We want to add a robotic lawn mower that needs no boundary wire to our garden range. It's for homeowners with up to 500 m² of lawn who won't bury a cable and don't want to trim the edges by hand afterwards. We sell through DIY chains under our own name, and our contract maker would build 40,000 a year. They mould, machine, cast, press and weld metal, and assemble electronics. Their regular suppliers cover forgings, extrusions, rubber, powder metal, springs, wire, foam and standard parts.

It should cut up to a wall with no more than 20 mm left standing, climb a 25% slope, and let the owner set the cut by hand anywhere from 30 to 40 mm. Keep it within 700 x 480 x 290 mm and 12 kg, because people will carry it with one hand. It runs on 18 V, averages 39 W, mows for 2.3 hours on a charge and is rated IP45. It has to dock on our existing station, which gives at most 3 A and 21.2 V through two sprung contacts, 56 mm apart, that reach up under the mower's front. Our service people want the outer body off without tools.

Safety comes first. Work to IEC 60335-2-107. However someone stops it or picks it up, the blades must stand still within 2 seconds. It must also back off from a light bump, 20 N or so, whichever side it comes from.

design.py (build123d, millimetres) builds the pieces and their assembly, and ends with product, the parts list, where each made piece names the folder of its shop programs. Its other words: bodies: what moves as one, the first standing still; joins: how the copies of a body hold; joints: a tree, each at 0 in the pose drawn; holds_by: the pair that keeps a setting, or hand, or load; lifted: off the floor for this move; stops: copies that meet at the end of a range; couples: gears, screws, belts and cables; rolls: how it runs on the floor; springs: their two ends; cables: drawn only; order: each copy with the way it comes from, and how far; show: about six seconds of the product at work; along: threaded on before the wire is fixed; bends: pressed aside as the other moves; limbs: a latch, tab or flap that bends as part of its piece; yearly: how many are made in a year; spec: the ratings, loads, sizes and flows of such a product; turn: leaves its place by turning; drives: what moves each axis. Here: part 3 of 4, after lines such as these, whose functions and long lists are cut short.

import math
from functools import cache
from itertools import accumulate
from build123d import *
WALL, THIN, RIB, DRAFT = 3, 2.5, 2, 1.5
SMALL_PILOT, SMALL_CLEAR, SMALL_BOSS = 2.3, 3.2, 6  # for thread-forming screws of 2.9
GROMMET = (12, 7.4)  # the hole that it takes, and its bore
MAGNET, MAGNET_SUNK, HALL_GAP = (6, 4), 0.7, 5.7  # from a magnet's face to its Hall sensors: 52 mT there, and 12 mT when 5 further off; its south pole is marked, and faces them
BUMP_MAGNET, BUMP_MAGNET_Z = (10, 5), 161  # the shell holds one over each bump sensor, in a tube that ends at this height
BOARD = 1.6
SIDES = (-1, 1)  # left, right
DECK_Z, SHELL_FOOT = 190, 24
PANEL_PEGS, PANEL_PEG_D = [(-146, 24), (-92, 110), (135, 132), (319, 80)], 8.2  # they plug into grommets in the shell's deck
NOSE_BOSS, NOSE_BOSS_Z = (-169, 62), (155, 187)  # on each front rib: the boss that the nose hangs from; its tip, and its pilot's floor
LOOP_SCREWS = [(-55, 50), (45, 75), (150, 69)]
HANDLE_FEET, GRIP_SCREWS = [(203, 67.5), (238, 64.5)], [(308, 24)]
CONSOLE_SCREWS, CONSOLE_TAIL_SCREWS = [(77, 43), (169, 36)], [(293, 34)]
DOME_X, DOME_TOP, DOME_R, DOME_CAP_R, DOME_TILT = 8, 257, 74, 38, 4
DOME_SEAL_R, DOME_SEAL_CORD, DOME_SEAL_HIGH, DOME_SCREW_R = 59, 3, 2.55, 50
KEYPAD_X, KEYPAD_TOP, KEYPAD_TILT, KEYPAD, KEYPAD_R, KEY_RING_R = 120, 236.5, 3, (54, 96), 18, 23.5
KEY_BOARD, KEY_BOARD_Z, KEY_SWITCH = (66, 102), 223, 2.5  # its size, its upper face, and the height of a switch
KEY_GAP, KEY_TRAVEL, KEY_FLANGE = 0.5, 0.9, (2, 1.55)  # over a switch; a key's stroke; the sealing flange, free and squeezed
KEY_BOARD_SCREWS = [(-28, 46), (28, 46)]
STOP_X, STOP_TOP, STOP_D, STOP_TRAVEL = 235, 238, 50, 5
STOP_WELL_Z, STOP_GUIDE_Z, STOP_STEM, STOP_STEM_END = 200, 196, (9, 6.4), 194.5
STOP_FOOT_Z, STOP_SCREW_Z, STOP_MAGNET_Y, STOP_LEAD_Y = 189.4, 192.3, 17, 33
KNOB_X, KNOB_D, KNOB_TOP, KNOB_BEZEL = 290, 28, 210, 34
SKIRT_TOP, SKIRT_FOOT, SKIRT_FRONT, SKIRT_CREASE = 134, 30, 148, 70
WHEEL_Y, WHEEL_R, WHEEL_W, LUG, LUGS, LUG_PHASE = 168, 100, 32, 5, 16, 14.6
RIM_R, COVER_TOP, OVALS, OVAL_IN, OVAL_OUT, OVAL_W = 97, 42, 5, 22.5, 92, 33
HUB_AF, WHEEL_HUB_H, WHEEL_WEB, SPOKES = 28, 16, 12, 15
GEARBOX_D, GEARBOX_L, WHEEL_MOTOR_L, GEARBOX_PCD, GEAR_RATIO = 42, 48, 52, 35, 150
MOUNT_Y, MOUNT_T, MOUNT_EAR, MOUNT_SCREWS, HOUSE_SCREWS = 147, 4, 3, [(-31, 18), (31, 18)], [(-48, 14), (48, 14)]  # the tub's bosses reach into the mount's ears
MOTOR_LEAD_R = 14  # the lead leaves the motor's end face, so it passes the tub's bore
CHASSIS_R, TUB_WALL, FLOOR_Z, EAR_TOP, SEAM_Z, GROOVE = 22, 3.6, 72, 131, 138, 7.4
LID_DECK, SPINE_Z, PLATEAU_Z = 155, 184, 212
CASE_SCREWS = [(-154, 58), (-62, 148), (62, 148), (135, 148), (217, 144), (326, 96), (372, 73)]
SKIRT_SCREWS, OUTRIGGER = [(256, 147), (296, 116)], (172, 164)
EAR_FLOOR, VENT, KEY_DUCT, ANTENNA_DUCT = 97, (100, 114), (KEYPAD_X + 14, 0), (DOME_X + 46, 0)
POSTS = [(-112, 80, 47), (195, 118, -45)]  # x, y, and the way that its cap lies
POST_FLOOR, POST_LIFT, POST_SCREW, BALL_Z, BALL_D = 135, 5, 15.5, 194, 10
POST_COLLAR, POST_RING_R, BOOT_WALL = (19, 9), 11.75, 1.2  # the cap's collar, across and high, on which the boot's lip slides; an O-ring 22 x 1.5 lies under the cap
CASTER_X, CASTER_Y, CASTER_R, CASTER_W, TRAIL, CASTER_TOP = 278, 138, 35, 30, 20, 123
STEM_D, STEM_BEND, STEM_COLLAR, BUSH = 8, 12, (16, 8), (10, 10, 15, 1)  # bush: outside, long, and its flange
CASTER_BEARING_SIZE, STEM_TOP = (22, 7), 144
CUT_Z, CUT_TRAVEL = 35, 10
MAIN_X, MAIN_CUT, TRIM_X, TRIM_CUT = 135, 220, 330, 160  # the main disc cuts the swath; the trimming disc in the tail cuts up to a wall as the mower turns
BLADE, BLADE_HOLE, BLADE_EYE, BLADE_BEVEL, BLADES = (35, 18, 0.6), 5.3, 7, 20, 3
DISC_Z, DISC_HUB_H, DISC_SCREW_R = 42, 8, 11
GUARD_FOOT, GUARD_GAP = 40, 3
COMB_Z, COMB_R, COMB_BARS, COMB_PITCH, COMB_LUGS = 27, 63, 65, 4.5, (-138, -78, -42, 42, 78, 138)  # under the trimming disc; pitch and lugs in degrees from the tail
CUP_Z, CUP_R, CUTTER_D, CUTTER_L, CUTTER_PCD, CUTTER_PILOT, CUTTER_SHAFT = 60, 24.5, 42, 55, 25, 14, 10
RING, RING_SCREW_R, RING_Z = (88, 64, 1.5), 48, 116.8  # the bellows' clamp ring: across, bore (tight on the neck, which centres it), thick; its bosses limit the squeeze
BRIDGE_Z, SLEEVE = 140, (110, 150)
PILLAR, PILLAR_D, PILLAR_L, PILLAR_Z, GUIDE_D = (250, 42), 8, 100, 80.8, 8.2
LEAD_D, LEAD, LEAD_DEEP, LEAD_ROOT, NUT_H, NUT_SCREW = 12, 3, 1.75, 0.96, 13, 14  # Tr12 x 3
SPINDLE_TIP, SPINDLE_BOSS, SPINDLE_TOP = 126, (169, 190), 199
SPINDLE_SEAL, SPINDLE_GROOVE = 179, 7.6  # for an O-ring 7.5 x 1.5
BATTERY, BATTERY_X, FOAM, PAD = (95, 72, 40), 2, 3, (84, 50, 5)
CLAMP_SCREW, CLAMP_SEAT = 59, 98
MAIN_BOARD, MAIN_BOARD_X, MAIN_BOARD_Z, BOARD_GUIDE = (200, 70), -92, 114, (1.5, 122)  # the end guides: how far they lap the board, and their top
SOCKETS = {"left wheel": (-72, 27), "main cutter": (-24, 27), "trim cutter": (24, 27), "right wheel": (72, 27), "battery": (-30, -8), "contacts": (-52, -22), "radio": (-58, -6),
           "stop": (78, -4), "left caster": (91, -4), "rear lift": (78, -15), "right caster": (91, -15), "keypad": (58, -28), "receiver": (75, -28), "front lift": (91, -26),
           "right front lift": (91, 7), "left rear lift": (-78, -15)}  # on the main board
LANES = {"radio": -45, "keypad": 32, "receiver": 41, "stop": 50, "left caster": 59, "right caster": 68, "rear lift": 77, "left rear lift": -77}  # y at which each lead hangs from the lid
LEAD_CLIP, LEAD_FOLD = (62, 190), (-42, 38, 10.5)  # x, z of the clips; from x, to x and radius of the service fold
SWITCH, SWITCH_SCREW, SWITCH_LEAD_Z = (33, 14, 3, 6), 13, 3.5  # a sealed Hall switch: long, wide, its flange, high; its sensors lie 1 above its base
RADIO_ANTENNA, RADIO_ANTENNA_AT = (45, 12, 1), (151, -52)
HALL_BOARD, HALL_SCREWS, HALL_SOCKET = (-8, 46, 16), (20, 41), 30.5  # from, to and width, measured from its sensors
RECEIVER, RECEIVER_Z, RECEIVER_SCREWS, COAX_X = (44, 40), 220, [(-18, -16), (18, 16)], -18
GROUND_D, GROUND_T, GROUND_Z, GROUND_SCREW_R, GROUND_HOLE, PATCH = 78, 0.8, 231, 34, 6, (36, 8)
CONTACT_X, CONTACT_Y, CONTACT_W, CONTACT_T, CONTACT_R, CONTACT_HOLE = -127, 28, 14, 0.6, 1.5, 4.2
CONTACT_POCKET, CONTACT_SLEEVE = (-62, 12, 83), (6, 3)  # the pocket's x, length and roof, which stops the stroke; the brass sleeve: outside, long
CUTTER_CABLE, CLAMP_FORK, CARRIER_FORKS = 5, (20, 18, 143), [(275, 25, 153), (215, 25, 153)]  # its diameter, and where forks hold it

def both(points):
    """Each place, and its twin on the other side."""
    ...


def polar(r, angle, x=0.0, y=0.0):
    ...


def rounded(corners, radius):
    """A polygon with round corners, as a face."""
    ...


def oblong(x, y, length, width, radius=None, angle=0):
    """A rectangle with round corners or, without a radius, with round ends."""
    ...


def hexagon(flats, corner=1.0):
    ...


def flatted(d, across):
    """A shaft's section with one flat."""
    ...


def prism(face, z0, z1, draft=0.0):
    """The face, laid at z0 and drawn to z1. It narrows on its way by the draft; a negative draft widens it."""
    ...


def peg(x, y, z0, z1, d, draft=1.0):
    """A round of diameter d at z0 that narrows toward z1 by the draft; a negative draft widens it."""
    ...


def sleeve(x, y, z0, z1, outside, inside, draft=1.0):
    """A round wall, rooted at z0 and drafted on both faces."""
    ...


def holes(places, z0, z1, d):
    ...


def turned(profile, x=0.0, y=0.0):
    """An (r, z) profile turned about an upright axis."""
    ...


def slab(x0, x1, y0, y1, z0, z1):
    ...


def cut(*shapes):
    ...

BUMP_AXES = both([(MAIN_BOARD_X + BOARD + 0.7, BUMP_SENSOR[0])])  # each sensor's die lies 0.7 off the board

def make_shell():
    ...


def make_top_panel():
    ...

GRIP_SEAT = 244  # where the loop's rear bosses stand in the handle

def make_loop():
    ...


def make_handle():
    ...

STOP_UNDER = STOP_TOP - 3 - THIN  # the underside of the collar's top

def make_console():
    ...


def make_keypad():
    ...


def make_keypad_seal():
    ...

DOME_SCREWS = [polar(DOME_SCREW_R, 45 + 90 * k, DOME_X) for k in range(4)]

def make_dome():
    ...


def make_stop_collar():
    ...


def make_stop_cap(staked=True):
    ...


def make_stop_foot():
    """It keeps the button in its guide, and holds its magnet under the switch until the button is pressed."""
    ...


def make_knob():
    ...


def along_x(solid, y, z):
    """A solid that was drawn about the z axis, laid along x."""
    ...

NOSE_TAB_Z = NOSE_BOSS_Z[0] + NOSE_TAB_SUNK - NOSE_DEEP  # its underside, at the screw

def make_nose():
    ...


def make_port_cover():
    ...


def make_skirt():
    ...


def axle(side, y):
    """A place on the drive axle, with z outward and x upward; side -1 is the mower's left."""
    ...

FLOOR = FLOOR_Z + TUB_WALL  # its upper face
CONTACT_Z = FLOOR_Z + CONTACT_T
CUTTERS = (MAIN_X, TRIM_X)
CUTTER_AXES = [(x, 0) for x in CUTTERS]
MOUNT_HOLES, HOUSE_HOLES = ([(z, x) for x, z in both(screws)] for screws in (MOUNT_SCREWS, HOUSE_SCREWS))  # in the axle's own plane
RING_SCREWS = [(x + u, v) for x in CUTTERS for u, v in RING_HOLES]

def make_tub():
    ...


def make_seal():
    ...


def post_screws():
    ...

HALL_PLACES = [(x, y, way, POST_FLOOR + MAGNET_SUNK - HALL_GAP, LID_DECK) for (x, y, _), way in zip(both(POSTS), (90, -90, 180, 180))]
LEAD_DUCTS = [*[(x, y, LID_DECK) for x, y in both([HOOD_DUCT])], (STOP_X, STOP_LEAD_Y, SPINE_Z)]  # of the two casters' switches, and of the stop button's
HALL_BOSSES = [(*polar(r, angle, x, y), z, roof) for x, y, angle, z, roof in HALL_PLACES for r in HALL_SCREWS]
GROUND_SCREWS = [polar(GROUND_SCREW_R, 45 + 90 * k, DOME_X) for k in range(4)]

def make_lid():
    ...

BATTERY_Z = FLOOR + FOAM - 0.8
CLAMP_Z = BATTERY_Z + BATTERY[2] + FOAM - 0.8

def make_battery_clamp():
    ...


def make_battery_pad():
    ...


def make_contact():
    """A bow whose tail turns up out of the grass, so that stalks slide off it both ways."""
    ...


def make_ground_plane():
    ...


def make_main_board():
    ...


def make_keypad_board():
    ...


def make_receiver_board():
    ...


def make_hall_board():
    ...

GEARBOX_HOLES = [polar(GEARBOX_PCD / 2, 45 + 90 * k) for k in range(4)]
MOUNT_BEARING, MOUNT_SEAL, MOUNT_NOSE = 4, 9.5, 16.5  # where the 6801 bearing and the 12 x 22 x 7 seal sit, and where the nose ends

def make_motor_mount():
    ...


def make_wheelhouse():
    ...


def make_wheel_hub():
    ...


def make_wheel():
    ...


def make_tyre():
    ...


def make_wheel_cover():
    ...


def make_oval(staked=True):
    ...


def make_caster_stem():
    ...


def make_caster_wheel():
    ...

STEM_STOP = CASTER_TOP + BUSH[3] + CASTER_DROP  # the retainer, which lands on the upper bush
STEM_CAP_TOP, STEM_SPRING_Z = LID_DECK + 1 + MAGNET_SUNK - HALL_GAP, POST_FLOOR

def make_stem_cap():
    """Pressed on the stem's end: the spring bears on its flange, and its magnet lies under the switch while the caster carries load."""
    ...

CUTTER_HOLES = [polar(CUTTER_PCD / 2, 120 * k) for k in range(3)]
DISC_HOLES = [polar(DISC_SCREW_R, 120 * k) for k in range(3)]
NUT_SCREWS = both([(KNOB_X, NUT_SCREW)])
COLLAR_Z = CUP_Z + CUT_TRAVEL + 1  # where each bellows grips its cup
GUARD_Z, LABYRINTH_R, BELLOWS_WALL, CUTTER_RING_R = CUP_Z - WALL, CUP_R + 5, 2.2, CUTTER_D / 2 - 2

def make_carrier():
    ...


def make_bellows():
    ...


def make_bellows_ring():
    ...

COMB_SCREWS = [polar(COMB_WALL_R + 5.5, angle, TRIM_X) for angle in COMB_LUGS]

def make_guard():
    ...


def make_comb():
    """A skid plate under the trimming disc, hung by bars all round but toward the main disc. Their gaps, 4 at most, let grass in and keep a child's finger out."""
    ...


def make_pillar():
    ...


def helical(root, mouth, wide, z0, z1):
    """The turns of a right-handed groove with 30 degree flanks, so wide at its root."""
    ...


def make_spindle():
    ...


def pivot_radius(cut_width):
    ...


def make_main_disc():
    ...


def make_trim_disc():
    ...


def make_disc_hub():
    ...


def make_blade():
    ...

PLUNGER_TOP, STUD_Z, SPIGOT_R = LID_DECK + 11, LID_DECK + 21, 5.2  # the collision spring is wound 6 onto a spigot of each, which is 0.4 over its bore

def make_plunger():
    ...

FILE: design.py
def make_post_cap():
    top, (collar, high) = LID_DECK + WALL, POST_COLLAR
    with BuildPart() as cap:
        add(prism(rounded([(-36, 0), (0, -15.5), (36, 0), (0, 15.5)], 6), LID_DECK, top, DRAFT))
        add([peg(0, 0, POST_FLOOR + WALL + POST_LIFT, LID_DECK + 1, 14.2, -0.6), sleeve(0, 0, top - 1, top + high, collar, collar - 3.2, 0.6)])
        cut(peg(0, 0, POST_FLOOR, top, 11.2, -0.55), *holes([(-POST_SCREW, 0), (POST_SCREW, 0)], LID_DECK, top, SMALL_CLEAR))
        cut(sleeve(0, 0, LID_DECK, LID_DECK + 1.15, 2 * POST_RING_R + 2.1, 2 * POST_RING_R - 2.1, 2))
    return cap.part


def boot_bore():
    """A bell that is stretched over the stud's neck and rises with it; its lip wipes the cap's collar."""
    foot, lip, flange = LID_DECK + WALL + 0.5, POST_COLLAR[0] / 2 - 0.1, STUD_Z + 2.5
    return [(lip, foot), (lip, foot + 1.2), (lip + 1, foot + 3), (lip + 0.8, flange - 7), (7.2, flange), (3.85, flange), (3.75, flange + 3.5)]


def make_post_boot():
    bore = boot_bore()
    outside = [(r + BOOT_WALL, z + BOOT_WALL * (k in (4, 5))) for k, (r, z) in enumerate(bore)]
    with BuildPart() as boot:
        with BuildSketch(Plane.XZ):
            Polygon(*outside, *bore[::-1], align=None)
        revolve(axis=Axis.Z)
    return boot.part


def make_ball_stud():
    with BuildPart() as stud:
        add(turned([(0, STUD_Z - 6), (4.5, STUD_Z - 6), (SPIGOT_R - 0.03, STUD_Z - 5.4), (SPIGOT_R + 0.03, STUD_Z), (6.8, STUD_Z + 0.1), (6.8, STUD_Z + 2), (4.2, STUD_Z + 2.4), (3.6, BALL_Z - 2), (0, BALL_Z - 2)]))
        with Locations((0, 0, BALL_Z)):
            Sphere(BALL_D / 2)
        cut(peg(0, 0, STUD_Z - 6, BALL_Z + 2, 4.4, 0.6))
    return stud.part


def make_ball_socket():
    r, under = BALL_D / 2 + 3, DECK_Z - WALL
    with BuildPart() as socket:
        add(turned([(r - 0.5, under - THIN), (r + 3, under - THIN), (r + 3, under), (r, under), (r, DECK_Z), (r + 2, DECK_Z), (r + 2, DECK_Z + 1), (r - 0.5, BALL_Z), (r - 2, BALL_Z + 5), (2.5, BALL_Z + 7.5), (0, BALL_Z + 7.5),
                    (0, BALL_Z), (4.4, BALL_Z), (4.4, BALL_Z - 3.5), (5.2, under)]))
        with Locations((0, 0, BALL_Z)):
            Sphere(BALL_D / 2, mode=Mode.SUBTRACT)
    return socket.part


# ================================================================ bought units
SHAFT_SEAT = 11.97  # 12 f7: it slides through the 6801's inner ring, and leaves room for the retaining compound
SHAFT_SHOULDER = WHEEL_Y + WHEEL_WEB - WHEEL_HUB_H - MOUNT_Y  # from the gearbox's face
SHAFT_THREAD = SHAFT_SHOULDER + WHEEL_HUB_H - 0.3
SHAFT_END = SHAFT_THREAD + 16


def make_gearbox():
    r = GEARBOX_D / 2
    with BuildPart() as gearbox:
        add(turned([(6.05, 2), (10, 2), (10, 0), (r - 0.5, 0), (r, -0.5), (r, -12), (r - 0.4, -12), (r - 0.4, 8 - GEARBOX_L), (r, 8 - GEARBOX_L), (r, -GEARBOX_L), (0, -GEARBOX_L), (0, -20), (6.05, -20)]))
        cut(*holes(GEARBOX_HOLES, -9, 0, 4))
    return gearbox.part


def make_wheel_motor():
    r, end = GEARBOX_D / 2 - 0.5, -GEARBOX_L - WHEEL_MOTOR_L
    with BuildPart() as motor:
        add(turned([(0, -GEARBOX_L), (r, -GEARBOX_L), (r, end + 10), (r - 1, end + 10), (r - 1, end + 3), (r - 2, end + 2), (8, end + 2), (7, end), (0, end)]))
        add(peg(MOTOR_LEAD_R, 0, end + 3, end + 0.5, 7, 0))  # the lead's bush
    return motor.part


def make_wheel_shaft():
    r = SHAFT_SEAT / 2
    with BuildPart() as shaft:
        add(turned([(0, -19.9), (r, -19.9), (r, SHAFT_SHOULDER - 1.5), (5.6, SHAFT_SHOULDER), (0, SHAFT_SHOULDER)]))  # a 15 degree lead-in for bearing and seal
        add(prism(flatted(10, 9), SHAFT_SHOULDER, SHAFT_THREAD))
        add(peg(0, 0, SHAFT_THREAD, SHAFT_END, 8, 0))
    return shaft.part


CUTTER_Z = CUP_Z + WALL


def make_cutter_motor():
    r, top, bore = CUTTER_D / 2, CUTTER_Z + CUTTER_L, CUTTER_SHAFT / 2 + 0.05
    with BuildPart() as motor:
        add(turned([(bore, CUP_Z), (CUTTER_PILOT / 2, CUP_Z), (CUTTER_PILOT / 2, CUTTER_Z), (r, CUTTER_Z), (r, top - 2), (r - 2, top), (12, top), (11, top + 4), (0, top + 4), (0, top - 4), (bore, top - 4)]))
        cut(*holes(CUTTER_HOLES, CUTTER_Z, CUTTER_Z + 7, 4))
    return motor.part


def make_cutter_shaft():
    tip = DISC_Z + WALL + 0.2
    with BuildPart() as shaft:
        add(peg(0, 0, DISC_Z + WALL + DISC_HUB_H, CUTTER_Z + CUTTER_L - 4.1, CUTTER_SHAFT, 0))  # the hub is drawn against this shoulder
        add(prism(flatted(8, 7), tip, DISC_Z + WALL + DISC_HUB_H))
        cut(peg(0, 0, tip, tip + 12, 4, 0))
    return shaft.part


def make_battery():
    length, width, high = BATTERY
    with BuildPart() as pack:
        with BuildSketch(Plane.XZ):
            with Locations((0, high / 2)), GridLocations(length / 5, high / 2 + 1, 5, 2):
                Circle(length / 10)  # ten 18650 cells under shrink film
            with Locations((0, high / 2)):
                Rectangle(length - 6, high - 5)
        extrude(amount=width / 2 - 3, both=True)
        with BuildSketch(Plane.XZ.offset(width / 2 - 3), Plane.XZ.offset(-width / 2)):
            with Locations((0, high / 2)):
                RectangleRounded(length - 3, high, 8)  # cell holders and protection board
        extrude(amount=3)
    return pack.part


def make_patch_antenna():
    with BuildPart() as patch:
        add([prism(oblong(0, 0, PATCH[0], PATCH[0], 3), 0, PATCH[1] / 2), prism(oblong(0, 0, PATCH[0] - 8, PATCH[0] - 8, 3), PATCH[1] / 2, PATCH[1])])
    return patch.part


def make_radio_antenna():
    with BuildPart() as antenna:
        add(prism(oblong(0, 0, *RADIO_ANTENNA[:2], 1), -RADIO_ANTENNA[2], 0))
    return antenna.part


def make_hall_switch():
    length, width, flange, high = SWITCH
    with BuildPart() as switch:
        add([prism(oblong(0, 0, length, width, 3), 0, flange), prism(oblong(0, 0, width + 2, width, 1), 0, high)])
        cut(*holes([(way * SWITCH_SCREW, 0) for way in SIDES], 0, flange, SMALL_CLEAR))
    return switch.part


def make_stem_bush():
    outside, length, flange, thick = BUSH
    with BuildPart() as bush:
        add(turned([(STEM_D / 2 + 0.04, thick), (flange / 2, thick), (flange / 2, 0), (outside / 2, 0), (outside / 2, thick + 0.5 - length), (outside / 2 - 0.3, thick - length), (STEM_D / 2 + 0.04, thick - length)]))
    return bush.part


def make_lead_nut():
    with BuildPart() as nut:
        add([prism(oblong(0, 0, 2 * NUT_SCREW + 9, 18, angle=90), 0, WALL), peg(0, 0, 0, NUT_H, 17, 0)])
        cut(peg(0, 0, 0, NUT_H, LEAD_D - LEAD, 0), *holes(both([(0, NUT_SCREW)]), 0, WALL, SMALL_CLEAR))
        for groove in helical(LEAD_D / 2 + 0.25, (LEAD_D - LEAD) / 2 - 0.3, LEAD_ROOT + 0.1, (SPINDLE_TIP + LEAD / 2 - BRIDGE_Z) % LEAD - 2 * LEAD, NUT_H + LEAD / 2):
            cut(groove)
    return nut.part


def make_blade_screw():
    with BuildPart() as screw:
        add(turned([(0, -5.5), (2, -5.5), (2, 0), (2.5, 0), (2.5, 1), (5, 1), (5, 2), (3, 3.2), (0, 3.2)]))
        cut(prism(hexagon(2.5, 0.1), 1.6, 4))
    return screw.part


def make_ring(inside, outside, high):
    """Washers, spacers, bearing rings and coil springs."""
    with BuildPart() as ring:
        with BuildSketch():
            Circle(outside / 2)
            Circle(inside / 2, mode=Mode.SUBTRACT)
        extrude(amount=high)
    return ring.part


def make_magnet(size=MAGNET):
    with BuildPart() as magnet:
        Cylinder(size[0] / 2, size[1], align=(Align.CENTER, Align.CENTER, Align.MIN))
        chamfer(magnet.edges().filter_by(GeomType.CIRCLE), 0.2)
    return magnet.part


def make_o_ring(bore, cord):
    with BuildPart() as ring:
        Torus((bore + cord) / 2, cord / 2)
    return ring.part


def make_tapping_screw(d, length):
    head, high = 1.9 * d, 0.83 * d
    with BuildPart() as screw:
        add(turned([(0, -length), (0.1 * d, -length), (d / 2, 0.8 * d - length), (d / 2, 0), (head / 2, 0), (head / 2, 0.58 * high), (0.325 * head, high), (0, high)]))
        cut(prism(hexagon(0.75 * d, 0.2), 0.4 * high, high))
    return screw.part


def make_sealing_screw():
    """A thread-forming screw 4.2 x 13 on its captive sealing washer, 9.5 x 1.5."""
    with BuildPart() as screw:
        add([make_tapping_screw(4.2, 13).moved(Pos(0, 0, 1.5)), turned([(0, 0), (4.75, 0), (4.75, 1.1), (4.2, 1.5), (0, 1.5)])])
    return screw.part


def make_set_screw():
    with BuildPart() as screw:
        add(turned([(0, -4), (1.55, -4), (2, -3.52), (2, 0), (0, 0)]))
        cut(prism(hexagon(2, 0.1), -1.5, 0))
    return screw.part


def make_stem_collar():
    outside, high = STEM_COLLAR
    with BuildPart() as collar:
        add(sleeve(0, 0, 0, high, outside, STEM_D + 0.04, 0))
        cut(along_x(peg(0, 0, 0, outside, 4, 0), 0, high / 2))
    return collar.part


def make_caster_bearing():
    """The outer ring of a 608, with its two sunk seals."""
    with BuildPart() as ring:
        add(turned([(6.3, 0.4), (9.6, 0.4), (9.6, 0), (11, 0), (11, 7), (9.6, 7), (9.6, 6.6), (6.3, 6.6)]))
    return ring.part


def make_button_screw(length):
    with BuildPart() as screw:
        add(turned([(0, -length), (1.55, -length), (2, 0.48 - length), (2, 0), (3.8, 0), (3.8, 0.33), (3.45, 0.9), (1.8, 2.2), (0, 2.2)]))
        cut(prism(hexagon(2.5, 0.1), 0.9, 2.2))
    return screw.part


def make_nut(d, flats, high, collar=0.0):
    with BuildPart() as nut:
        add(prism(hexagon(flats, 0.3), 0, high))
        if collar:
            add(peg(0, 0, high, high + collar, flats - 0.8, 20))
        cut(peg(0, 0, 0, high + collar, d, 0))
    return nut.part


def make_grommet(cable=GROMMET[1]):
    r, bore = GROMMET[0] / 2, cable / 2
    with BuildPart() as grommet:
        add(turned([(bore, -3), (r - 0.6, -3), (r + 0.7, 0), (r, 0), (r, WALL), (r + 2, WALL), (r + 2, WALL + 2), (bore, WALL + 2)]))
    return grommet.part


def make_vent():
    with BuildPart() as vent:
        add(turned([(3, -WALL - 3), (5.6, -WALL - 3), (6.35, -WALL - 0.3), (6, -WALL), (6, 0), (8.5, 0), (8.5, 4), (7, 5.5), (0, 5.5), (0, 3), (3, 3)]))
    return vent.part


def make_ring_terminal():
    with BuildPart() as terminal:
        add([peg(0, 0, 0, 0.8, 8, 0), slab(0, 8, -2, 2, 0, 0.8), along_x(peg(0, 0, 7, 17, 4.4, 0), 0, 2.3)])
        cut(peg(0, 0, 0, 1, 4.3, 0))
    return terminal.part


def make_cable_tie(r):
    with BuildPart() as tie:
        add([sleeve(0, 0, 0, 3.6, 2 * r + 2.2, 2 * r, 0), slab(-3, 3, r + 0.5, r + 4.5, -0.8, 4.4)])
    return tie.part


def make_retainer():
    with BuildPart() as retainer:
        add(turned([(STEM_D / 2 - 0.02, 0.5), (5.2, 0), (6.1, 0), (6.1, 0.4), (5.3, 0.4), (STEM_D / 2 - 0.02, 1)]))
    return retainer.part


def make_shaft_seal():
    with BuildPart() as seal:
        add(turned([(5.9, 1), (7, 1), (7, 5.6), (9.6, 5.6), (9.6, 0), (11.05, 0), (11.05, 7), (6.4, 7), (6.4, 3), (5.9, 2)]))
    return seal.part


def make_insert():
    with BuildPart() as insert:
        add(sleeve(0, 0, -6, 0, 5, 4, 0))
    return insert.part


# ================================================================ places
FLIP = Rot(180, 0, 0)
LIFT_SPRING = (1, 17, 28, LID_DECK - POST_FLOOR - WALL)  # wire, outside, free and fitted length
STOP_SPRING = (1.1, 18, 48, STOP_UNDER - STOP_WELL_Z)
COLLISION_SPRING = (2, 2 * SPIGOT_R + 3.96, STUD_Z - PLUNGER_TOP + 6)  # wire, outside as the spigots open it, length


def downward(places, z):
    return [Pos(x, y, z) for x, y in places]


def upward(places, z):
    return [Pos(x, y, z) * FLIP for x, y in places]


def on_mount(z, places=((0, 0),)):
    return [axle(side, MOUNT_Y) * Pos(u, v, z) for side in SIDES for u, v in places]


def on_wheel(z):
    return [axle(side, WHEEL_Y + z) for side in SIDES]


CASTERS = both([(CASTER_X, CASTER_Y)])
CASTER_HUBS = [Pos(x + TRAIL, y, CASTER_R) * Rot(90, 0, 0) for x, y in CASTERS]
CASTER_BEARINGS = [hub_at * Pos(0, 0, z) for hub_at in CASTER_HUBS for z in (-CASTER_W / 2, CASTER_W / 2 - CASTER_BEARING_SIZE[1])]
BUSHES = [place for x, y in CASTERS for place in (Pos(x, y, EAR_FLOOR) * FLIP, Pos(x, y, CASTER_TOP))]
RETAINERS = [place for (x, y), hub_at in zip(CASTERS, CASTER_HUBS) for place in (Pos(x, y, STEM_STOP), hub_at * Pos(0, 0, CASTER_W / 2))]
STEM_COLLARS = [Pos(x, y, EAR_FLOOR - BUSH[3] - STEM_COLLAR[1]) * Rot(0, 0, 180) for x, y in CASTERS]
SWITCHES = [*downward(CASTERS, LID_DECK), Pos(STOP_X, STOP_MAGNET_Y, STOP_WELL_Z)]
PIVOTS = [Pos(x, 0, 0) * Rot(0, 0, 360 / BLADES * k) * Pos(pivot_radius(width), 0, 0) for x, width in zip(CUTTERS, (MAIN_CUT, TRIM_CUT)) for k in range(BLADES)]
POST_AXES = [p[:2] for p in both(POSTS)]
CONTACTS = both([(CONTACT_X, CONTACT_Y)])
MAGNETS = [*downward(POST_AXES, POST_FLOOR + MAGNET_SUNK), *upward([(STOP_X, STOP_MAGNET_Y)], STOP_GUIDE_Z - MAGNET_SUNK), *upward(CASTERS, STEM_CAP_TOP - MAGNET_SUNK)]
TERMINAL_Z = FLOOR + 1 + 3.2  # over the washer and the first nut
MAIN_BOARD_PLACE = Location(Plane((MAIN_BOARD_X, 0, MAIN_BOARD_Z), x_dir=(0, 1, 0), z_dir=(1, 0, 0)))

if __name__ == "__main__":
    tapping, small_tapping, short_tapping = make_tapping_screw(4.2, 13), make_tapping_screw(2.9, 9.5), make_tapping_screw(2.9, 8)
    long_tapping, button, long_button = make_tapping_screw(4.2, 16), make_button_screw(10), make_button_screw(12)

    wheelhouse, tyre, bellows_ring, cup_tie = make_wheelhouse(), make_tyre(), make_bellows_ring(), make_cable_tie(CUP_R + BELLOWS_WALL - 0.25)
    battery_pad, contact, hall_board, pillar, bellows = make_battery_pad(), make_contact(), make_hall_board(), make_pillar(), make_bellows()
    motor_mount, wheel_hub, wheel, wheel_cover, oval = make_motor_mount(), make_wheel_hub(), make_wheel(), make_wheel_cover(), make_oval()
    caster_stem, caster_wheel, disc_hub, blade = make_caster_stem(), make_caster_wheel(), make_disc_hub(), make_blade()
    plunger, post_cap, ball_stud, ball_socket = make_plunger(), make_post_cap(), make_ball_stud(), make_ball_socket()
    gearbox, wheel_motor, wheel_shaft, cutter_motor, cutter_shaft = make_gearbox(), make_wheel_motor(), make_wheel_shaft(), make_cutter_motor(), make_cutter_shaft()
    shaft_seal, mount_ring, wheel_washer, wheel_nut = make_shaft_seal(), make_o_ring(45, 2), make_ring(8.4, 24, 2), make_nut(8, 13, 6.8, 2.4)
    axle_outer, axle_inner, caster_outer, caster_inner = make_ring(15, 21, 5), make_ring(12, 14.9, 5), make_caster_bearing(), make_ring(8, 12.5, 7)
    stem_collar, set_screw, spacer, sealing_screw, small_ring = make_stem_collar(), make_set_screw(), make_ring(8.2, 12, 5), make_sealing_screw(), make_o_ring(7.5, 1.5)
    retainer, insert, blade_screw, hub_washer, cutter_ring = make_retainer(), make_insert(), make_blade_screw(), make_ring(4.3, 12, 1), make_o_ring(36, 2)
    lift_spring = make_ring(LIFT_SPRING[1] - 2 * LIFT_SPRING[0], LIFT_SPRING[1], LIFT_SPRING[3])
    collision_spring = make_ring(COLLISION_SPRING[1] - 2 * COLLISION_SPRING[0], *COLLISION_SPRING[1:])
    magnet, grommet, ring_terminal, contact_nut, terminal_nut = make_magnet(), make_grommet(), make_ring_terminal(), make_nut(4, 7, 3.2), make_nut(4, 7, 3.2, 1.8)
    contact_screw, bearing_spacer = make_button_screw(16), make_ring(8.2, 12, CASTER_W - 2 * CASTER_BEARING_SIZE[1])
    contact_ring, contact_sleeve, post_ring, post_boot = make_o_ring(9, 1.5), make_ring(CONTACT_HOLE, *CONTACT_SLEEVE), make_o_ring(2 * POST_RING_R - 1.5, 1.5), make_post_boot()
    stem_bush, stem_cap, hall_switch, lead_grommet = make_stem_bush(), make_stem_cap(), make_hall_switch(), make_grommet(3)
    bump_magnet = make_magnet(BUMP_MAGNET)
    assembly = Compound(children=[
        Pos() * make_tub(),  # Tub-1
        Pos() * make_seal(),  # Seal-1
        Pos() * make_lid(),  # Lid-1
        *[place * tapping for place in downward(both(CASE_SCREWS), SEAM_Z + WALL)],  # Case screw
        Pos(*VENT, LID_DECK) * make_vent(),  # Vent-1
        *[place * grommet for place in downward([KEY_DUCT, ANTENNA_DUCT], PLATEAU_Z - WALL)],  # Grommet
        Pos() * make_skirt(),  # Skirt-1
        *[place * tapping for place in downward(both([OUTRIGGER, *SKIRT_SCREWS]), SKIRT_TOP)],  # Skirt screw
        Pos() * make_nose(),  # Nose-1
        *[place * tapping for place in upward(both([NOSE_BOSS]), NOSE_TAB_Z)],  # Nose screw
        Pos() * make_port_cover(),  # Port cover-1
        Pos() * make_shell(),  # Shell-1
        Pos() * make_top_panel(),  # Top panel-1
        *[place * grommet for place in downward(both(PANEL_PEGS), DECK_Z - WALL)],  # Panel grommet
        *[place * ball_socket for place in downward(POST_AXES, 0)],  # Ball socket
        *[place * ball_stud for place in downward(POST_AXES, 0)],  # Ball stud
        *[place * collision_spring for place in downward(POST_AXES, PLUNGER_TOP - 6)],  # Collision spring
        *[place * plunger for place in downward(POST_AXES, 0)],  # Plunger
        *[place * magnet for place in MAGNETS],  # Magnet
        *[place * bump_magnet for place in downward(BUMP_AXES, BUMP_MAGNET_Z + MAGNET_SUNK)],  # Bump magnet
        *[place * lift_spring for place in downward(POST_AXES, POST_FLOOR + WALL) + downward(CASTERS, STEM_SPRING_Z)],  # Lift spring
        *[Pos(x, y, 0) * Rot(0, 0, math.copysign(1, y) * angle) * post_cap for x, y, angle in both(POSTS)],  # Post cap
        *[place * small_tapping for place in downward(post_screws(), LID_DECK + WALL)],  # Post screw
        *[place * post_ring for place in downward(POST_AXES, LID_DECK + 0.575)],  # Post seal
        *[place * post_boot for place in downward(POST_AXES, 0)],  # Post boot
        Pos() * make_loop(),  # Loop-1
        Pos() * make_handle(),  # Handle-1
        *[place * small_tapping for place in upward(both(GRIP_SCREWS), GRIP_SEAT - 0.5)],  # Grip screw
        *[place * sealing_screw for place in upward(both(LOOP_SCREWS), PLATEAU_Z - WALL) + upward(both(HANDLE_FEET), SPINE_Z - WALL)],  # Handle screw
        Pos() * make_console(),  # Console-1
        *[place * sealing_screw for place in upward(both(CONSOLE_SCREWS), PLATEAU_Z - WALL) + upward(both(CONSOLE_TAIL_SCREWS), SPINE_Z - WALL)],  # Console screw
        Pos() * make_keypad(),  # Keypad-1
        Pos(KEYPAD_X, 0, KEY_BOARD_Z - BOARD) * make_keypad_board(),  # Keypad board-1
        *[Pos(KEYPAD_X, 0, 0) * place * short_tapping for place in upward(both(KEY_BOARD_SCREWS), KEY_BOARD_Z - BOARD)],  # Keypad screw
        Pos(0, 0, KEY_BOARD_Z - BOARD - FOAM) * make_keypad_seal(),  # Keypad seal-1
        Pos() * make_stop_collar(),  # Stop collar-1
        Pos() * make_stop_cap(),  # Stop cap-1
        Pos(STOP_X, 0, STOP_WELL_Z) * make_ring(STOP_SPRING[1] - 2 * STOP_SPRING[0], STOP_SPRING[1], STOP_SPRING[3]),  # Stop spring-1
        Pos() * make_stop_foot(),  # Stop foot-1
        Pos(STOP_X, 0, STOP_SCREW_Z) * FLIP * small_tapping,  # Stop screw-1
        Pos() * make_dome(),  # Dome-1
        Pos(DOME_X, 0, PLATEAU_Z + DOME_SEAL_HIGH / 2) * make_o_ring(2 * DOME_SEAL_R - DOME_SEAL_CORD, DOME_SEAL_CORD),  # Dome seal-1
        *[place * tapping for place in upward(DOME_SCREWS, PLATEAU_Z - WALL)],  # Dome screw
        Pos(DOME_X, 0, RECEIVER_Z) * make_receiver_board(),  # Receiver board-1
        *[Pos(DOME_X, 0, 0) * place * short_tapping for place in downward(RECEIVER_SCREWS, RECEIVER_Z + BOARD)],  # Receiver screw
        Pos(DOME_X, 0, GROUND_Z) * make_ground_plane(),  # Ground plane-1
        *[place * short_tapping for place in downward(GROUND_SCREWS, GROUND_Z + GROUND_T)],  # Ground screw
        Pos(DOME_X, 0, GROUND_Z + GROUND_T) * make_patch_antenna(),  # Antenna-1
        *[Pos(x, y, z - BOARD) * Rot(0, 0, angle) * hall_board for x, y, angle, z, _ in HALL_PLACES],  # Hall board
        *[Pos(x, y, z - BOARD) * FLIP * short_tapping for x, y, z, _ in HALL_BOSSES],  # Hall screw
        *[place * hall_switch for place in SWITCHES],  # Hall switch
        *[place * Pos(way * SWITCH_SCREW, 0, SWITCH[2]) * small_tapping for place in SWITCHES for way in SIDES],  # Switch screw
        *[Pos(x, y, z - WALL) * lead_grommet for x, y, z in LEAD_DUCTS],  # Lead grommet
        Pos(*RADIO_ANTENNA_AT, PLATEAU_Z - WALL) * make_radio_antenna(),  # Radio antenna-1
        MAIN_BOARD_PLACE * make_main_board(),  # Main board-1
        Pos(BATTERY_X, 0, BATTERY_Z) * make_battery(),  # Battery-1
        *[Pos(BATTERY_X, 0, z) * battery_pad for z in (FLOOR, CLAMP_Z - FOAM)],  # Battery pad
        Pos(BATTERY_X, 0, 0) * make_battery_clamp(),  # Battery clamp-1
        *[Pos(BATTERY_X + way * CLAMP_SCREW, 0, CLAMP_SEAT + WALL) * tapping for way in SIDES],  # Clamp screw
        *[place * contact_ring for place in downward(CONTACTS, CONTACT_Z + 0.575)],  # Contact seal
        *[place * contact_sleeve for place in downward(CONTACTS, CONTACT_Z)],  # Contact sleeve
        *[place * hub_washer for place in downward(CONTACTS, FLOOR)],  # Contact washer
        *[place * Rot(0, 0, 180) * contact for place in downward(CONTACTS, CONTACT_Z)],  # Charging contact
        *[place * contact_screw for place in upward(CONTACTS, FLOOR_Z)],  # Contact screw
        *[place * contact_nut for place in downward(CONTACTS, FLOOR + 1)],  # Contact nut
        *[place * ring_terminal for place in downward(CONTACTS, TERMINAL_Z)],  # Ring terminal
        *[place * terminal_nut for place in downward(CONTACTS, TERMINAL_Z + 0.8)],  # Terminal nut
        *[place * motor_mount for place in on_mount(0)],  # Motor mount
        *[place * mount_ring for place in on_mount(0.75)],  # Mount seal
        *[place * Rot(0, 0, turn) * wheelhouse for place, turn in zip(on_mount(0), (180, 0))],  # Wheelhouse
        *[place * long_tapping for place in on_mount(MOUNT_T + MOUNT_EAR, MOUNT_HOLES)],  # Mount screw
        *[place * tapping for place in on_mount(WALL, HOUSE_HOLES)],  # Wheelhouse screw
        *[place * gearbox for place in on_mount(0)],  # Gearbox
        *[place * wheel_motor for place in on_mount(0)],  # Wheel motor
        *[place * wheel_shaft for place in on_mount(0)],  # Wheel shaft
        *[place * button for place in on_mount(MOUNT_T, GEARBOX_HOLES)],  # Gearbox screw
        *[place * axle_outer for place in on_mount(MOUNT_BEARING)],  # Axle bearing outer
        *[place * axle_inner for place in on_mount(MOUNT_BEARING)],  # Axle bearing inner
        *[place * shaft_seal for place in on_mount(MOUNT_SEAL)],  # Shaft seal
        *[place * wheel_hub for place in on_wheel(WHEEL_WEB - WHEEL_HUB_H)],  # Wheel hub
        *[place * wheel for place in on_wheel(0)],  # Wheel
        *[place * tyre for place in on_wheel(0)],  # Tyre
        *[place * wheel_washer for place in on_wheel(WHEEL_WEB + WALL)],  # Wheel washer
        *[place * wheel_nut for place in on_wheel(WHEEL_WEB + WALL + 2)],  # Wheel nut
        *[place * wheel_cover for place in on_wheel(0)],  # Wheel cover
        *[place * Rot(0, 0, 360 / OVALS * k) * oval for place in on_wheel(0) for k in range(OVALS)],  # Oval
        *[place * caster_stem for place in downward(CASTERS, 0)],  # Caster stem
        *[place * caster_wheel for place in CASTER_HUBS],  # Caster wheel
        *[place * caster_outer for place in CASTER_BEARINGS],  # Caster bearing outer
        *[place * caster_inner for place in CASTER_BEARINGS],  # Caster bearing inner
        *[place * Pos(0, 0, CASTER_BEARING_SIZE[1] - CASTER_W / 2) * bearing_spacer for place in CASTER_HUBS],  # Bearing spacer
        *[place * stem_bush for place in BUSHES],  # Stem bush
        *[place * stem_cap for place in downward(CASTERS, 0)],  # Stem cap
        *[place * stem_collar for place in STEM_COLLARS],  # Stem collar
        *[place * Pos(STEM_COLLAR[0] / 2, 0, STEM_COLLAR[1] / 2) * Rot(0, 90, 0) * set_screw for place in STEM_COLLARS],  # Collar screw
        *[place * FLIP * Pos(0, 0, CASTER_W / 2) * spacer for place in CASTER_HUBS],  # Caster spacer
        *[place * retainer for place in RETAINERS],  # Retainer
        Pos() * make_carrier(),  # Carrier-1
        *[place * pillar for place in downward(both([PILLAR]), PILLAR_Z)],  # Pillar
        *[place * bellows for place in downward(CUTTER_AXES, 0)],  # Bellows
        *[place * bellows_ring for place in downward(CUTTER_AXES, RING_Z)],  # Bellows ring
        *[place * small_tapping for place in downward(RING_SCREWS, RING_Z + RING[2])],  # Ring screw
        *[place * cup_tie for place in downward(CUTTER_AXES, COLLAR_Z + 1.5)],  # Cup tie
        Pos(KNOB_X, 0, BRIDGE_Z) * make_lead_nut(),  # Lead nut-1
        *[place * small_tapping for place in downward(NUT_SCREWS, BRIDGE_Z + WALL)],  # Nut screw
        Pos(KNOB_X, 0, 0) * make_spindle(),  # Spindle-1
        Pos(KNOB_X, 0, SPINDLE_SEAL) * small_ring,  # Spindle seal-1
        Pos(KNOB_X, 0, 0) * make_knob(),  # Knob-1
        Pos(KNOB_X, 0, SPINDLE_TOP + THIN) * button,  # Knob screw-1
        *[place * cutter_ring for place in downward(CUTTER_AXES, CUTTER_Z - 0.75)],  # Cutter seal
        *[place * cutter_motor for place in downward(CUTTER_AXES, 0)],  # Cutter motor
        *[place * cutter_shaft for place in downward(CUTTER_AXES, 0)],  # Cutter shaft
        Pos() * make_guard(),  # Guard-1
        *[Pos(x, 0, 0) * place * long_button for x in CUTTERS for place in upward(CUTTER_HOLES, GUARD_Z)],  # Cutter screw
        Pos() * make_comb(),  # Comb-1
        *[place * small_tapping for place in upward(COMB_SCREWS, GUARD_FOOT - WALL)],  # Comb screw
        *[place * disc_hub for place in downward(CUTTER_AXES, DISC_Z + WALL)],  # Disc hub
        *[place * hub_washer for place in downward(CUTTER_AXES, DISC_Z + WALL - 1)],  # Hub washer
        *[place * button for place in upward(CUTTER_AXES, DISC_Z + WALL - 1)],  # Hub screw
        Pos(MAIN_X, 0, 0) * make_main_disc(),  # Main disc-1
        Pos(TRIM_X, 0, 0) * make_trim_disc(),  # Trim disc-1
        *[Pos(x, 0, 0) * place * button for x in CUTTERS for place in upward(DISC_HOLES, DISC_Z)],  # Disc screw
        *[place * Pos(0, 0, CUT_Z + 1) * FLIP * insert for place in PIVOTS],  # Insert
        *[place * Pos(0, 0, CUT_Z) * blade for place in PIVOTS],  # Blade
        *[place * Pos(0, 0, CUT_Z + 1) * FLIP * blade_screw for place in PIVOTS],  # Blade screw
    ])


# ================================================================ product
def copies(name, *numbers):
    """copies("Pin", 3) is Pin-1 to Pin-3; copies("Pin", 2, 3) is Pin-2 to Pin-3."""
    return [f"{name}-{k}" for k in range(numbers[0] if len(numbers) > 1 else 1, numbers[-1] + 1)]


def share(name, each, k):
    """The copies that belong to unit k, counted from 1, where every unit has so many."""
    return copies(name, each * (k - 1) + 1, each * k)


def made(name, material, finish, **more):
    return {name: {"folder": name.lower().replace(" ", "_"), "material": material, "finish": finish, **more}}


def bought(what, *names, **more):
    return {name: {"bought": what, **more} for name in names}


def thread(male, d, pitch, x, y, z0, z1):
    return {"male": male, "d": d, "pitch": pitch, "from": [x, y, z0], "to": [x, y, z1]}


def put(names, way=None, travel=None, **more):
    return {"put": [names] if isinstance(names, str) else names, **({"from": list(way), "travel": travel} if way else {}), **more}


def group(name, *steps):
    return {"group": name, "steps": list(steps)}


def hinge(name, on, at, axis, **more):
    return {"name": name, "type": "hinge", "on": on, "moves": name, "at": list(at), "axis": list(axis), **more}


def slide(name, travel, **more):
    return {"name": name, "type": "slide", "on": "frame", "moves": name, "axis": [0, 0, 1], "range": travel, **more}


def key(number, x, y, d):
    """A key of the silicone pad, whose pip works the switch."""
    return {"name": f"key {number}", "of": "Keypad-1", "box": [[x - d / 2, y - d / 2, KEY_BOARD_Z + 2], [x + d / 2, y + d / 2, KEYPAD_TOP + 3]],
            "at": [x - d / 2, y, KEYPAD_TOP - 1], "axis": [0, 1, 0], "range": [0, round(math.degrees(KEY_TRAVEL / (d / 2)), 1)]}


def lead(d, *points, finish="black rubber"):
    """A cable through points of the frame, or of the body that is named before one."""
    named = [p if isinstance(p[0], str) else ("frame", p) for p in points]
    at = [Vector(p) for _, p in named]
    ways = [((at[k] - at[max(k - 1, 0)]) + (at[min(k + 1, len(at) - 1)] - at[k])).normalized() for k in range(len(at))]
    return {"d": d, "finish": finish, "through": [[body, [round(v, 1) for v in p], [round(v, 2) for v in way]] for (body, p), way in zip(named, ways)]}


def hall_plug(k):
    x, y, angle, z, _ = HALL_PLACES[k]
    return (*polar(HALL_SOCKET, angle, x, y), z - BOARD - 4)


def clipped(side):
    """A cable's straight run through a fork on the battery clamp."""
    x, y, z = CLAMP_FORK
    return [(x + run, side * y, z) for run in (12, 0, -12)]


def switch_lead(k):
    """From a Hall switch, down through its grommet."""
    at, (x, y, z) = SWITCHES[k].position, LEAD_DUCTS[k]
    way = math.copysign(1, y - at.Y)
    start = (at.X, at.Y + way * SWITCH[1] / 2, at.Z + SWITCH_LEAD_Z)
    over = [(at.X, at.Y + way * 18, start[2] + 1), (x + 28, y - way * 12, z + 12), (x + 9, y - way * 3, z + 17)] if z == at.Z else [(x, y - 2.7, start[2] - 2.7)]
    return [start, *over, (x, y, z + 7), (x, y, z - 1.5), (x, y, z - 7)]


def folded(socket):
    """From a clip in the lid to a socket, by a fold 180 long that lets the lid be raised and set aside with its plugs in."""
    y, (x, z), (front, rear, r), (u, v) = LANES[socket], LEAD_CLIP, LEAD_FOLD, SOCKETS[socket]
    fold = [(x + 12, z), (x, z), (front + r, z), (front, z - r), (front + r, z - 2 * r), (rear - r, z - 2 * r), (rear, z - 3 * r), (rear - r, z - 4 * r), (-14, z - 4 * r)]
    return [*[(a, y, b) for a, b in fold], (-40, (y + u) / 2, 134), (-54, u, MAIN_BOARD_Z + v + 9), *plugged(socket)]


def plugged(socket, aside=0):
    """The last two points of a cable that ends in this socket of the main board."""
    u, v = SOCKETS[socket][0] + aside, SOCKETS[socket][1]
    return [(MAIN_BOARD_X + 19, u, MAIN_BOARD_Z + v), (MAIN_BOARD_X + BOARD + 6, u, MAIN_BOARD_Z + v)]


UP, DOWN, AHEAD = (0, 0, 1), (0, 0, -1), (-1, 0, 0)
DARK, GREY, TURQUOISE, BLACK, ORANGE = "#4a4b4d plastic", "#8a8b8d plastic", "#10a5c0 plastic", "black plastic", "#f4540c plastic"
GEARMOTOR = f"brushless planetary gearbox motor {GEARBOX_D} mm, 18 V 25 W, {GEAR_RATIO}:1, with Hall sensors"
CUTTER = f"brushless motor {CUTTER_D} mm, 18 V 25 W, 2500 rpm, 2 ohm, with Hall sensors, sealed bearings and a stepped shaft"
CASTER_BEARING = "sealed ball bearing 608-2RS, 8 x 22 x 7"
HANDS = {1: "left", 2: "right"}
DISCS = {1: "main disc", 2: "trim disc"}
KNOB_TURN = 360 * CUT_TRAVEL / LEAD


def drive_steps(k):
    """The bearing is pressed by its outer ring into the bare mount, whose flange lies on the anvil. The gearmotor's shaft then slides through it,
    and centres the gearbox before its screws are tightened; the seal goes on last, over the shaft's lead-in."""
    out = (0, SIDES[k - 1], 0)
    back = (0, -out[1], 0)
    return [group(f"{HANDS[k]} drive", put(f"Motor mount-{k}"), put([f"Axle bearing outer-{k}", f"Axle bearing inner-{k}"], out, 20),
                  put([f"Gearbox-{k}", f"Wheel motor-{k}", f"Wheel shaft-{k}"], back, 55), put(share("Gearbox screw", 4, k), out, 25), put(f"Shaft seal-{k}", out, 45), put(f"Mount seal-{k}", back, 110)),
            put(f"@{HANDS[k]} drive", out, 125), put(share("Mount screw", 4, k), out, 25), put(f"Wheelhouse-{k}", out, 60), put(share("Wheelhouse screw", 4, k), out, 25)]


def wheel_steps(k):
    out = (0, SIDES[k - 1], 0)
    return [put(f"Wheel hub-{k}", out, 50), group(f"{HANDS[k]} wheel", put(f"Wheel-{k}"), put(f"Tyre-{k}", in_place="poured")),  # the tyre is injected over the wheel in a second mould
            put(f"@{HANDS[k]} wheel", out, 50), put(f"Wheel washer-{k}", out, 30), put(f"Wheel nut-{k}", out, 30),
            group(f"{HANDS[k]} cover", put(f"Wheel cover-{k}"), put(share("Oval", OVALS, k), out, 10)), put(f"@{HANDS[k]} cover", out, 20)]


def caster_steps(k):
    (top, outer), (low, high), left, right = share("Retainer", 2, k), share("Stem bush", 2, k), (0, -1, 0), (0, 1, 0)
    near, far = ([f"Caster bearing outer-{n}", f"Caster bearing inner-{n}"] for n in (2 * k - 1, 2 * k))
    return [put(low, DOWN, 30), put(high, UP, 20), group(f"{HANDS[k]} stem cap", put(f"Stem cap-{k}"), put(f"Magnet-{5 + k}", UP, 10)),
            group(f"{HANDS[k]} caster wheel", put(f"Caster wheel-{k}"), put(near, right, 10), put(f"Bearing spacer-{k}", left, 25), put(far, left, 10)),
            group(f"{HANDS[k]} caster", put(f"Caster stem-{k}"), put(f"Stem collar-{k}", UP, 60), put(f"Collar screw-{k}", AHEAD, 10), put(f"Caster spacer-{k}", left, 45),
                  put(f"@{HANDS[k]} caster wheel", left, 40), put(outer, left, 10)),
            put(f"@{HANDS[k]} caster", DOWN, 75), put(top, UP, 15), put(f"@{HANDS[k]} stem cap", UP, 15)]

def disc_steps(k):
    return [put(f"Disc hub-{k}", DOWN, 15), put(f"Hub washer-{k}", DOWN, 10), put(f"Hub screw-{k}", DOWN, 15),
            group(DISCS[k], put(DISCS[k].capitalize() + "-1"), put(share("Insert", BLADES, k), DOWN, 10), put(share("Blade", BLADES, k), DOWN, 10), put(share("Blade screw", BLADES, k), DOWN, 12)),
            put("@" + DISCS[k], DOWN, 40), put(share("Disc screw", 3, k), DOWN, 18)]


product = {
    "name": "Wire-free robotic lawn mower",
    "yearly": 40000,
    "pieces": {
        **made("Shell", "ASA", DARK), **made("Top panel", "ASA", GREY), **made("Loop", "ASA", TURQUOISE), **made("Handle", "PA6-GF30", BLACK),
        **made("Console", "ASA", BLACK), **made("Dome", "ASA", BLACK), **made("Keypad", "silicone", "black rubber"), **made("Knob", "ASA", BLACK),
        **made("Stop collar", "ASA", BLACK), **made("Stop cap", "ASA", ORANGE, set=True), **made("Stop foot", "acetal (POM)", BLACK), **made("Stop spring", "stainless steel 304", "stainless steel"),
        **made("Nose", "PP", BLACK), **made("Port cover", "PP", "#2c2d2f plastic"), **made("Skirt", "PP", "#38393b plastic"),
        **made("Tub", "PC-ABS", BLACK), **made("Lid", "PC-ABS", BLACK), **made("Seal", "foam", "black foam"), **made("Keypad seal", "foam", "black foam"),
        **made("Battery clamp", "PC-ABS", BLACK), **made("Battery pad", "foam", "dark grey foam"), **made("Charging contact", "phosphor bronze", "nickel"),
        **made("Ground plane", "galvanised steel DX51D", "zinc steel"),
        **made("Main board", "FR4", "green"), **made("Keypad board", "FR4", "green"), **made("Receiver board", "FR4", "green"), **made("Hall board", "FR4", "green"),
        **made("Motor mount", "aluminium A380", "aluminium"), **made("Wheel hub", "sintered steel", "zinc steel"), **made("Wheel", "PP", BLACK),
        **made("Tyre", "TPE", "black rubber"), **made("Wheelhouse", "PP", BLACK), **made("Guard", "PP-GF30", BLACK), **made("Wheel cover", "PP", "#2c2d2f plastic"), **made("Oval", "ASA", TURQUOISE, set=True),
        **made("Caster stem", "stainless steel 304", "stainless steel"), **made("Caster wheel", "PA6-GF30", BLACK), **made("Stem cap", "acetal (POM)", "white plastic"),
        **made("Carrier", "PP-GF30", BLACK), **made("Comb", "PA6-GF30", BLACK), **made("Bellows", "rubber EPDM", "black rubber"), **made("Bellows ring", "galvanised steel DX51D", "zinc steel"),
        **made("Spindle", "stainless steel 303", "stainless steel"),
        **made("Main disc", "PA6-GF30", BLACK), **made("Trim disc", "PA6-GF30", BLACK), **made("Disc hub", "sintered steel", "zinc steel"), **made("Blade", "stainless steel 420", "stainless steel"),
        **made("Plunger", "acetal (POM)", "white plastic"), **made("Post cap", "acetal (POM)", BLACK), **made("Ball stud", "acetal (POM)", "white plastic"),
        **made("Ball socket", "rubber EPDM", "black rubber"), **made("Post boot", "rubber EPDM", "black rubber"), **made("Lift spring", "stainless steel 304", "stainless steel"),
        **bought("TAPPING 4.2x13", "Case screw", "Skirt screw", "Nose screw", "Dome screw", "Clamp screw", "Wheelhouse screw", finish="stainless steel"),
        **bought("thread-forming pan head screw 4.2 x 13, A2, with a captive EPDM sealing washer", "Handle screw", "Console screw", material="stainless steel", finish="stainless steel", grams=2.4,
                 threads=[thread(True, 4.2, -1.8, 0, 0, 0, -11.5)]),
        **bought("TAPPING 4.2x16", "Mount screw", finish="stainless steel"),
        **bought("TAPPING 2.9x9.5", "Post screw", "Nut screw", "Stop screw", "Grip screw", "Comb screw", "Ring screw", "Switch screw", finish="stainless steel"),
        **bought("TAPPING 2.9x8", "Keypad screw", "Receiver screw", "Ground screw", "Hall screw", finish="stainless steel"),
        **bought("ISO7380 M4x10 with locking patch", "Knob screw", "Hub screw", "Disc screw", finish="stainless steel"),
        **bought("ISO7380 M4x10 self-sealing, with an O-ring under its head and a locking patch", "Gearbox screw", finish="stainless steel"),
        **bought("ISO7380 M4x16 self-sealing, with an O-ring under its head", "Contact screw", finish="stainless steel"), **bought("ISO10511 M4", "Terminal nut"),
        **bought("ISO4026 M4x4 with locking patch", "Collar screw", finish="stainless steel"),
        **bought("shaft collar DIN 705 A 8 x 16 x 8, A2", "Stem collar", material="stainless steel", finish="stainless steel", grams=9,
                 threads=[{"male": False, "d": 4, "pitch": 0.7, "from": [STEM_COLLAR[0] / 2, 0, STEM_COLLAR[1] / 2], "to": [STEM_D / 2, 0, STEM_COLLAR[1] / 2]}]),
        **bought("nylon spacer sleeve 8.2 x 12 x 5", "Caster spacer", material="PA6", finish=BLACK, grams=0.3), **bought("nylon spacer sleeve 8.2 x 12 x 16", "Bearing spacer", material="PA6", finish=BLACK, grams=1.1),
        **bought("self-lubricating flanged plain bush ISO 3547, 8 x 10 x 10", "Stem bush", material="acetal (POM)", finish="dark grey plastic", grams=0.5),
        **bought("brass spacer sleeve 4.2 x 6 x 3", "Contact sleeve", material="brass", finish="brass", grams=0.4),  # the nut clamps strip, sleeve and washer; no plastic lies in the joint
        **bought("sealed two-channel Hall switch in a flange housing, IP67, 5 V, open collector, on over 35 mT and off under 15, with a 4-core lead and plug", "Hall switch", material="PA6-GF30", finish=BLACK, grams=4),
        **bought("push-in sealing grommet for a 3 mm lead and a 12 mm hole, IP67", "Lead grommet", material="rubber EPDM", finish="black rubber", grams=1.4, flexible=True),
        **bought("self-adhesive 868 MHz strip antenna, with coaxial lead", "Radio antenna", material="FR4", finish=BLACK, grams=2),
        **bought("ISO7380 M4x12 with locking patch", "Cutter screw", finish="stainless steel"), **bought("ISO4032 M4", "Contact nut"), **bought("ISO7040 M8", "Wheel nut"), **bought("INSERT M4x6", "Insert"),
        **bought("BEARING 6801", "Axle bearing outer", "Axle bearing inner"), **bought("MAGNET 6x4", "Magnet"), **bought("MAGNET 10x5", "Bump magnet"),
        **bought(CASTER_BEARING, "Caster bearing outer", material="steel", finish="steel", grams=8), **bought(CASTER_BEARING, "Caster bearing inner", material="steel", finish="steel", grams=4),
        **bought("ISO2338 8x100", "Pillar", finish="stainless steel"),
        **bought("ORING 45x2", "Mount seal"), **bought("ORING 36x2", "Cutter seal"), **bought("ORING 115x3", "Dome seal"), **bought("ORING 7.5x1.5", "Spindle seal"),
        **bought("ORING 9x1.5", "Contact seal"), **bought("ORING 22x1.5", "Post seal"),
        **bought("large washer ISO7093 M8, 24 x 2", "Wheel washer", material="zinc steel", finish="zinc steel", grams=6.2),
        **bought("large washer ISO7093 M4, 12 x 1", "Hub washer", "Contact washer", material="stainless steel", finish="stainless steel", grams=0.8),
        **bought("push-on retaining ring for an 8 mm shaft", "Retainer", material="stainless spring steel 301", finish="stainless steel", grams=0.2),
        **bought("rotary shaft seal 12 x 22 x 7, type AS, nbr", "Shaft seal", material="rubber NBR", finish="black rubber", grams=4),
        **bought("push-in rubber sleeve, bore 7.4, for a 12 mm hole in a 3 mm wall", "Grommet", "Panel grommet", material="rubber EPDM", finish="black rubber", grams=1, flexible=True),
        **bought("snap-in membrane vent for a 12 mm hole, IP67", "Vent", material="PA6", finish=BLACK, grams=1.5),
        **bought("tinned cable lug for M4, 1 mm2", "Ring terminal", material="copper", finish="tin", grams=1.2),
        **bought("nylon tie strap 3.6 wide, UV black, drawn tight", "Cup tie", material="PA6", finish=BLACK, grams=1, flexible=True),
        **bought("close-wound spring 2 x 14 x 16", "Collision spring", material="stainless spring steel 301", finish="stainless steel", grams=7.5),
        **bought("shoulder screw M4, shoulder 5 x 1, with locking patch, for mower blades", "Blade screw", material="stainless steel", finish="stainless steel", grams=1.7, threads=[thread(True, 4, 0.7, 0, 0, 0, -5.5)]),
        **bought("flanged lead screw nut Tr12 x 3, acetal", "Lead nut", material="acetal (POM)", finish="white plastic", grams=4),
        **bought("lithium-ion battery pack 18 V 5 Ah, ten 18650 cells, with protection board and thermistor", "Battery", material="lithium-ion cells", finish="#2a62b8 plastic", grams=620),
        **bought("active multi-band GNSS patch antenna 36 mm, 3.3 V, with adhesive pad and a coaxial lead 100 long", "Antenna", material="ceramic", finish="#d9cbb0 paint", grams=45),
        **bought(GEARMOTOR, "Gearbox", material="steel", finish="blackened steel", grams=330, threads=[thread(False, 4, 0.7, x, y, 0, -9) for x, y in GEARBOX_HOLES]),
        **bought(GEARMOTOR, "Wheel motor", material="steel", finish="zinc steel", grams=290),
        **bought(GEARMOTOR, "Wheel shaft", material="steel", finish="stainless steel", grams=50, threads=[thread(True, 8, 1.25, 0, 0, SHAFT_END, SHAFT_THREAD)]),
        **bought(CUTTER, "Cutter motor", material="steel", finish="zinc steel", grams=350, threads=[thread(False, 4, 0.7, x, y, CUTTER_Z, CUTTER_Z + 7) for x, y in CUTTER_HOLES]),
        **bought(CUTTER, "Cutter shaft", material="steel", finish="stainless steel", grams=39, threads=[thread(False, 4, 0.7, 0, 0, DISC_Z + WALL + 0.2, DISC_Z + WALL + 12.2)]),
    },
    "bodies": {
        "frame": ["Tub-1"],
        "shell": ["Shell-1", "Top panel-1", "Nose-1", "Port cover-1", *copies("Nose screw", 2), *copies("Bump magnet", 2), *copies("Panel grommet", 8),
                  *[c for name in ("Ball socket", "Ball stud", "Post boot", "Collision spring", "Plunger", "Magnet") for c in copies(name, 4)]],
        "stop": ["Stop collar-1", "Stop cap-1", "Stop foot-1", "Magnet-5", "Stop screw-1"],
        "knob": ["Spindle-1", "Spindle seal-1", "Knob-1", "Knob screw-1"],
        "carrier": ["Carrier-1", "Guard-1", "Comb-1", *copies("Comb screw", len(COMB_LUGS)), "Lead nut-1", *copies("Nut screw", 2), *copies("Cutter seal", 2), *copies("Cutter motor", 2), *copies("Cutter screw", 6)],
        **{f"{hand} wheel": [*[f"{name}-{k}" for name in ("Wheel shaft", "Axle bearing inner", "Wheel hub", "Wheel", "Tyre", "Wheel washer", "Wheel nut", "Wheel cover")], *share("Oval", OVALS, k)] for k, hand in HANDS.items()},
        **{f"{hand} swivel": [*[f"{name}-{k}" for name in ("Caster stem", "Stem collar", "Collar screw", "Caster spacer", "Bearing spacer", "Stem cap")], f"Magnet-{5 + k}", *share("Caster bearing inner", 2, k), *share("Retainer", 2, k)] for k, hand in HANDS.items()},
        **{f"{hand} caster": [f"Caster wheel-{k}", *share("Caster bearing outer", 2, k)] for k, hand in HANDS.items()},
        **{name: [name.capitalize() + "-1", *[f"{part}-{k}" for part in ("Cutter shaft", "Disc hub", "Hub washer", "Hub screw")], *share("Disc screw", 3, k), *share("Insert", BLADES, k), *share("Blade screw", BLADES, k)] for k, name in DISCS.items()},
        **{f"blade {k}": [f"Blade-{k}"] for k in range(1, 2 * BLADES + 1)},
    },
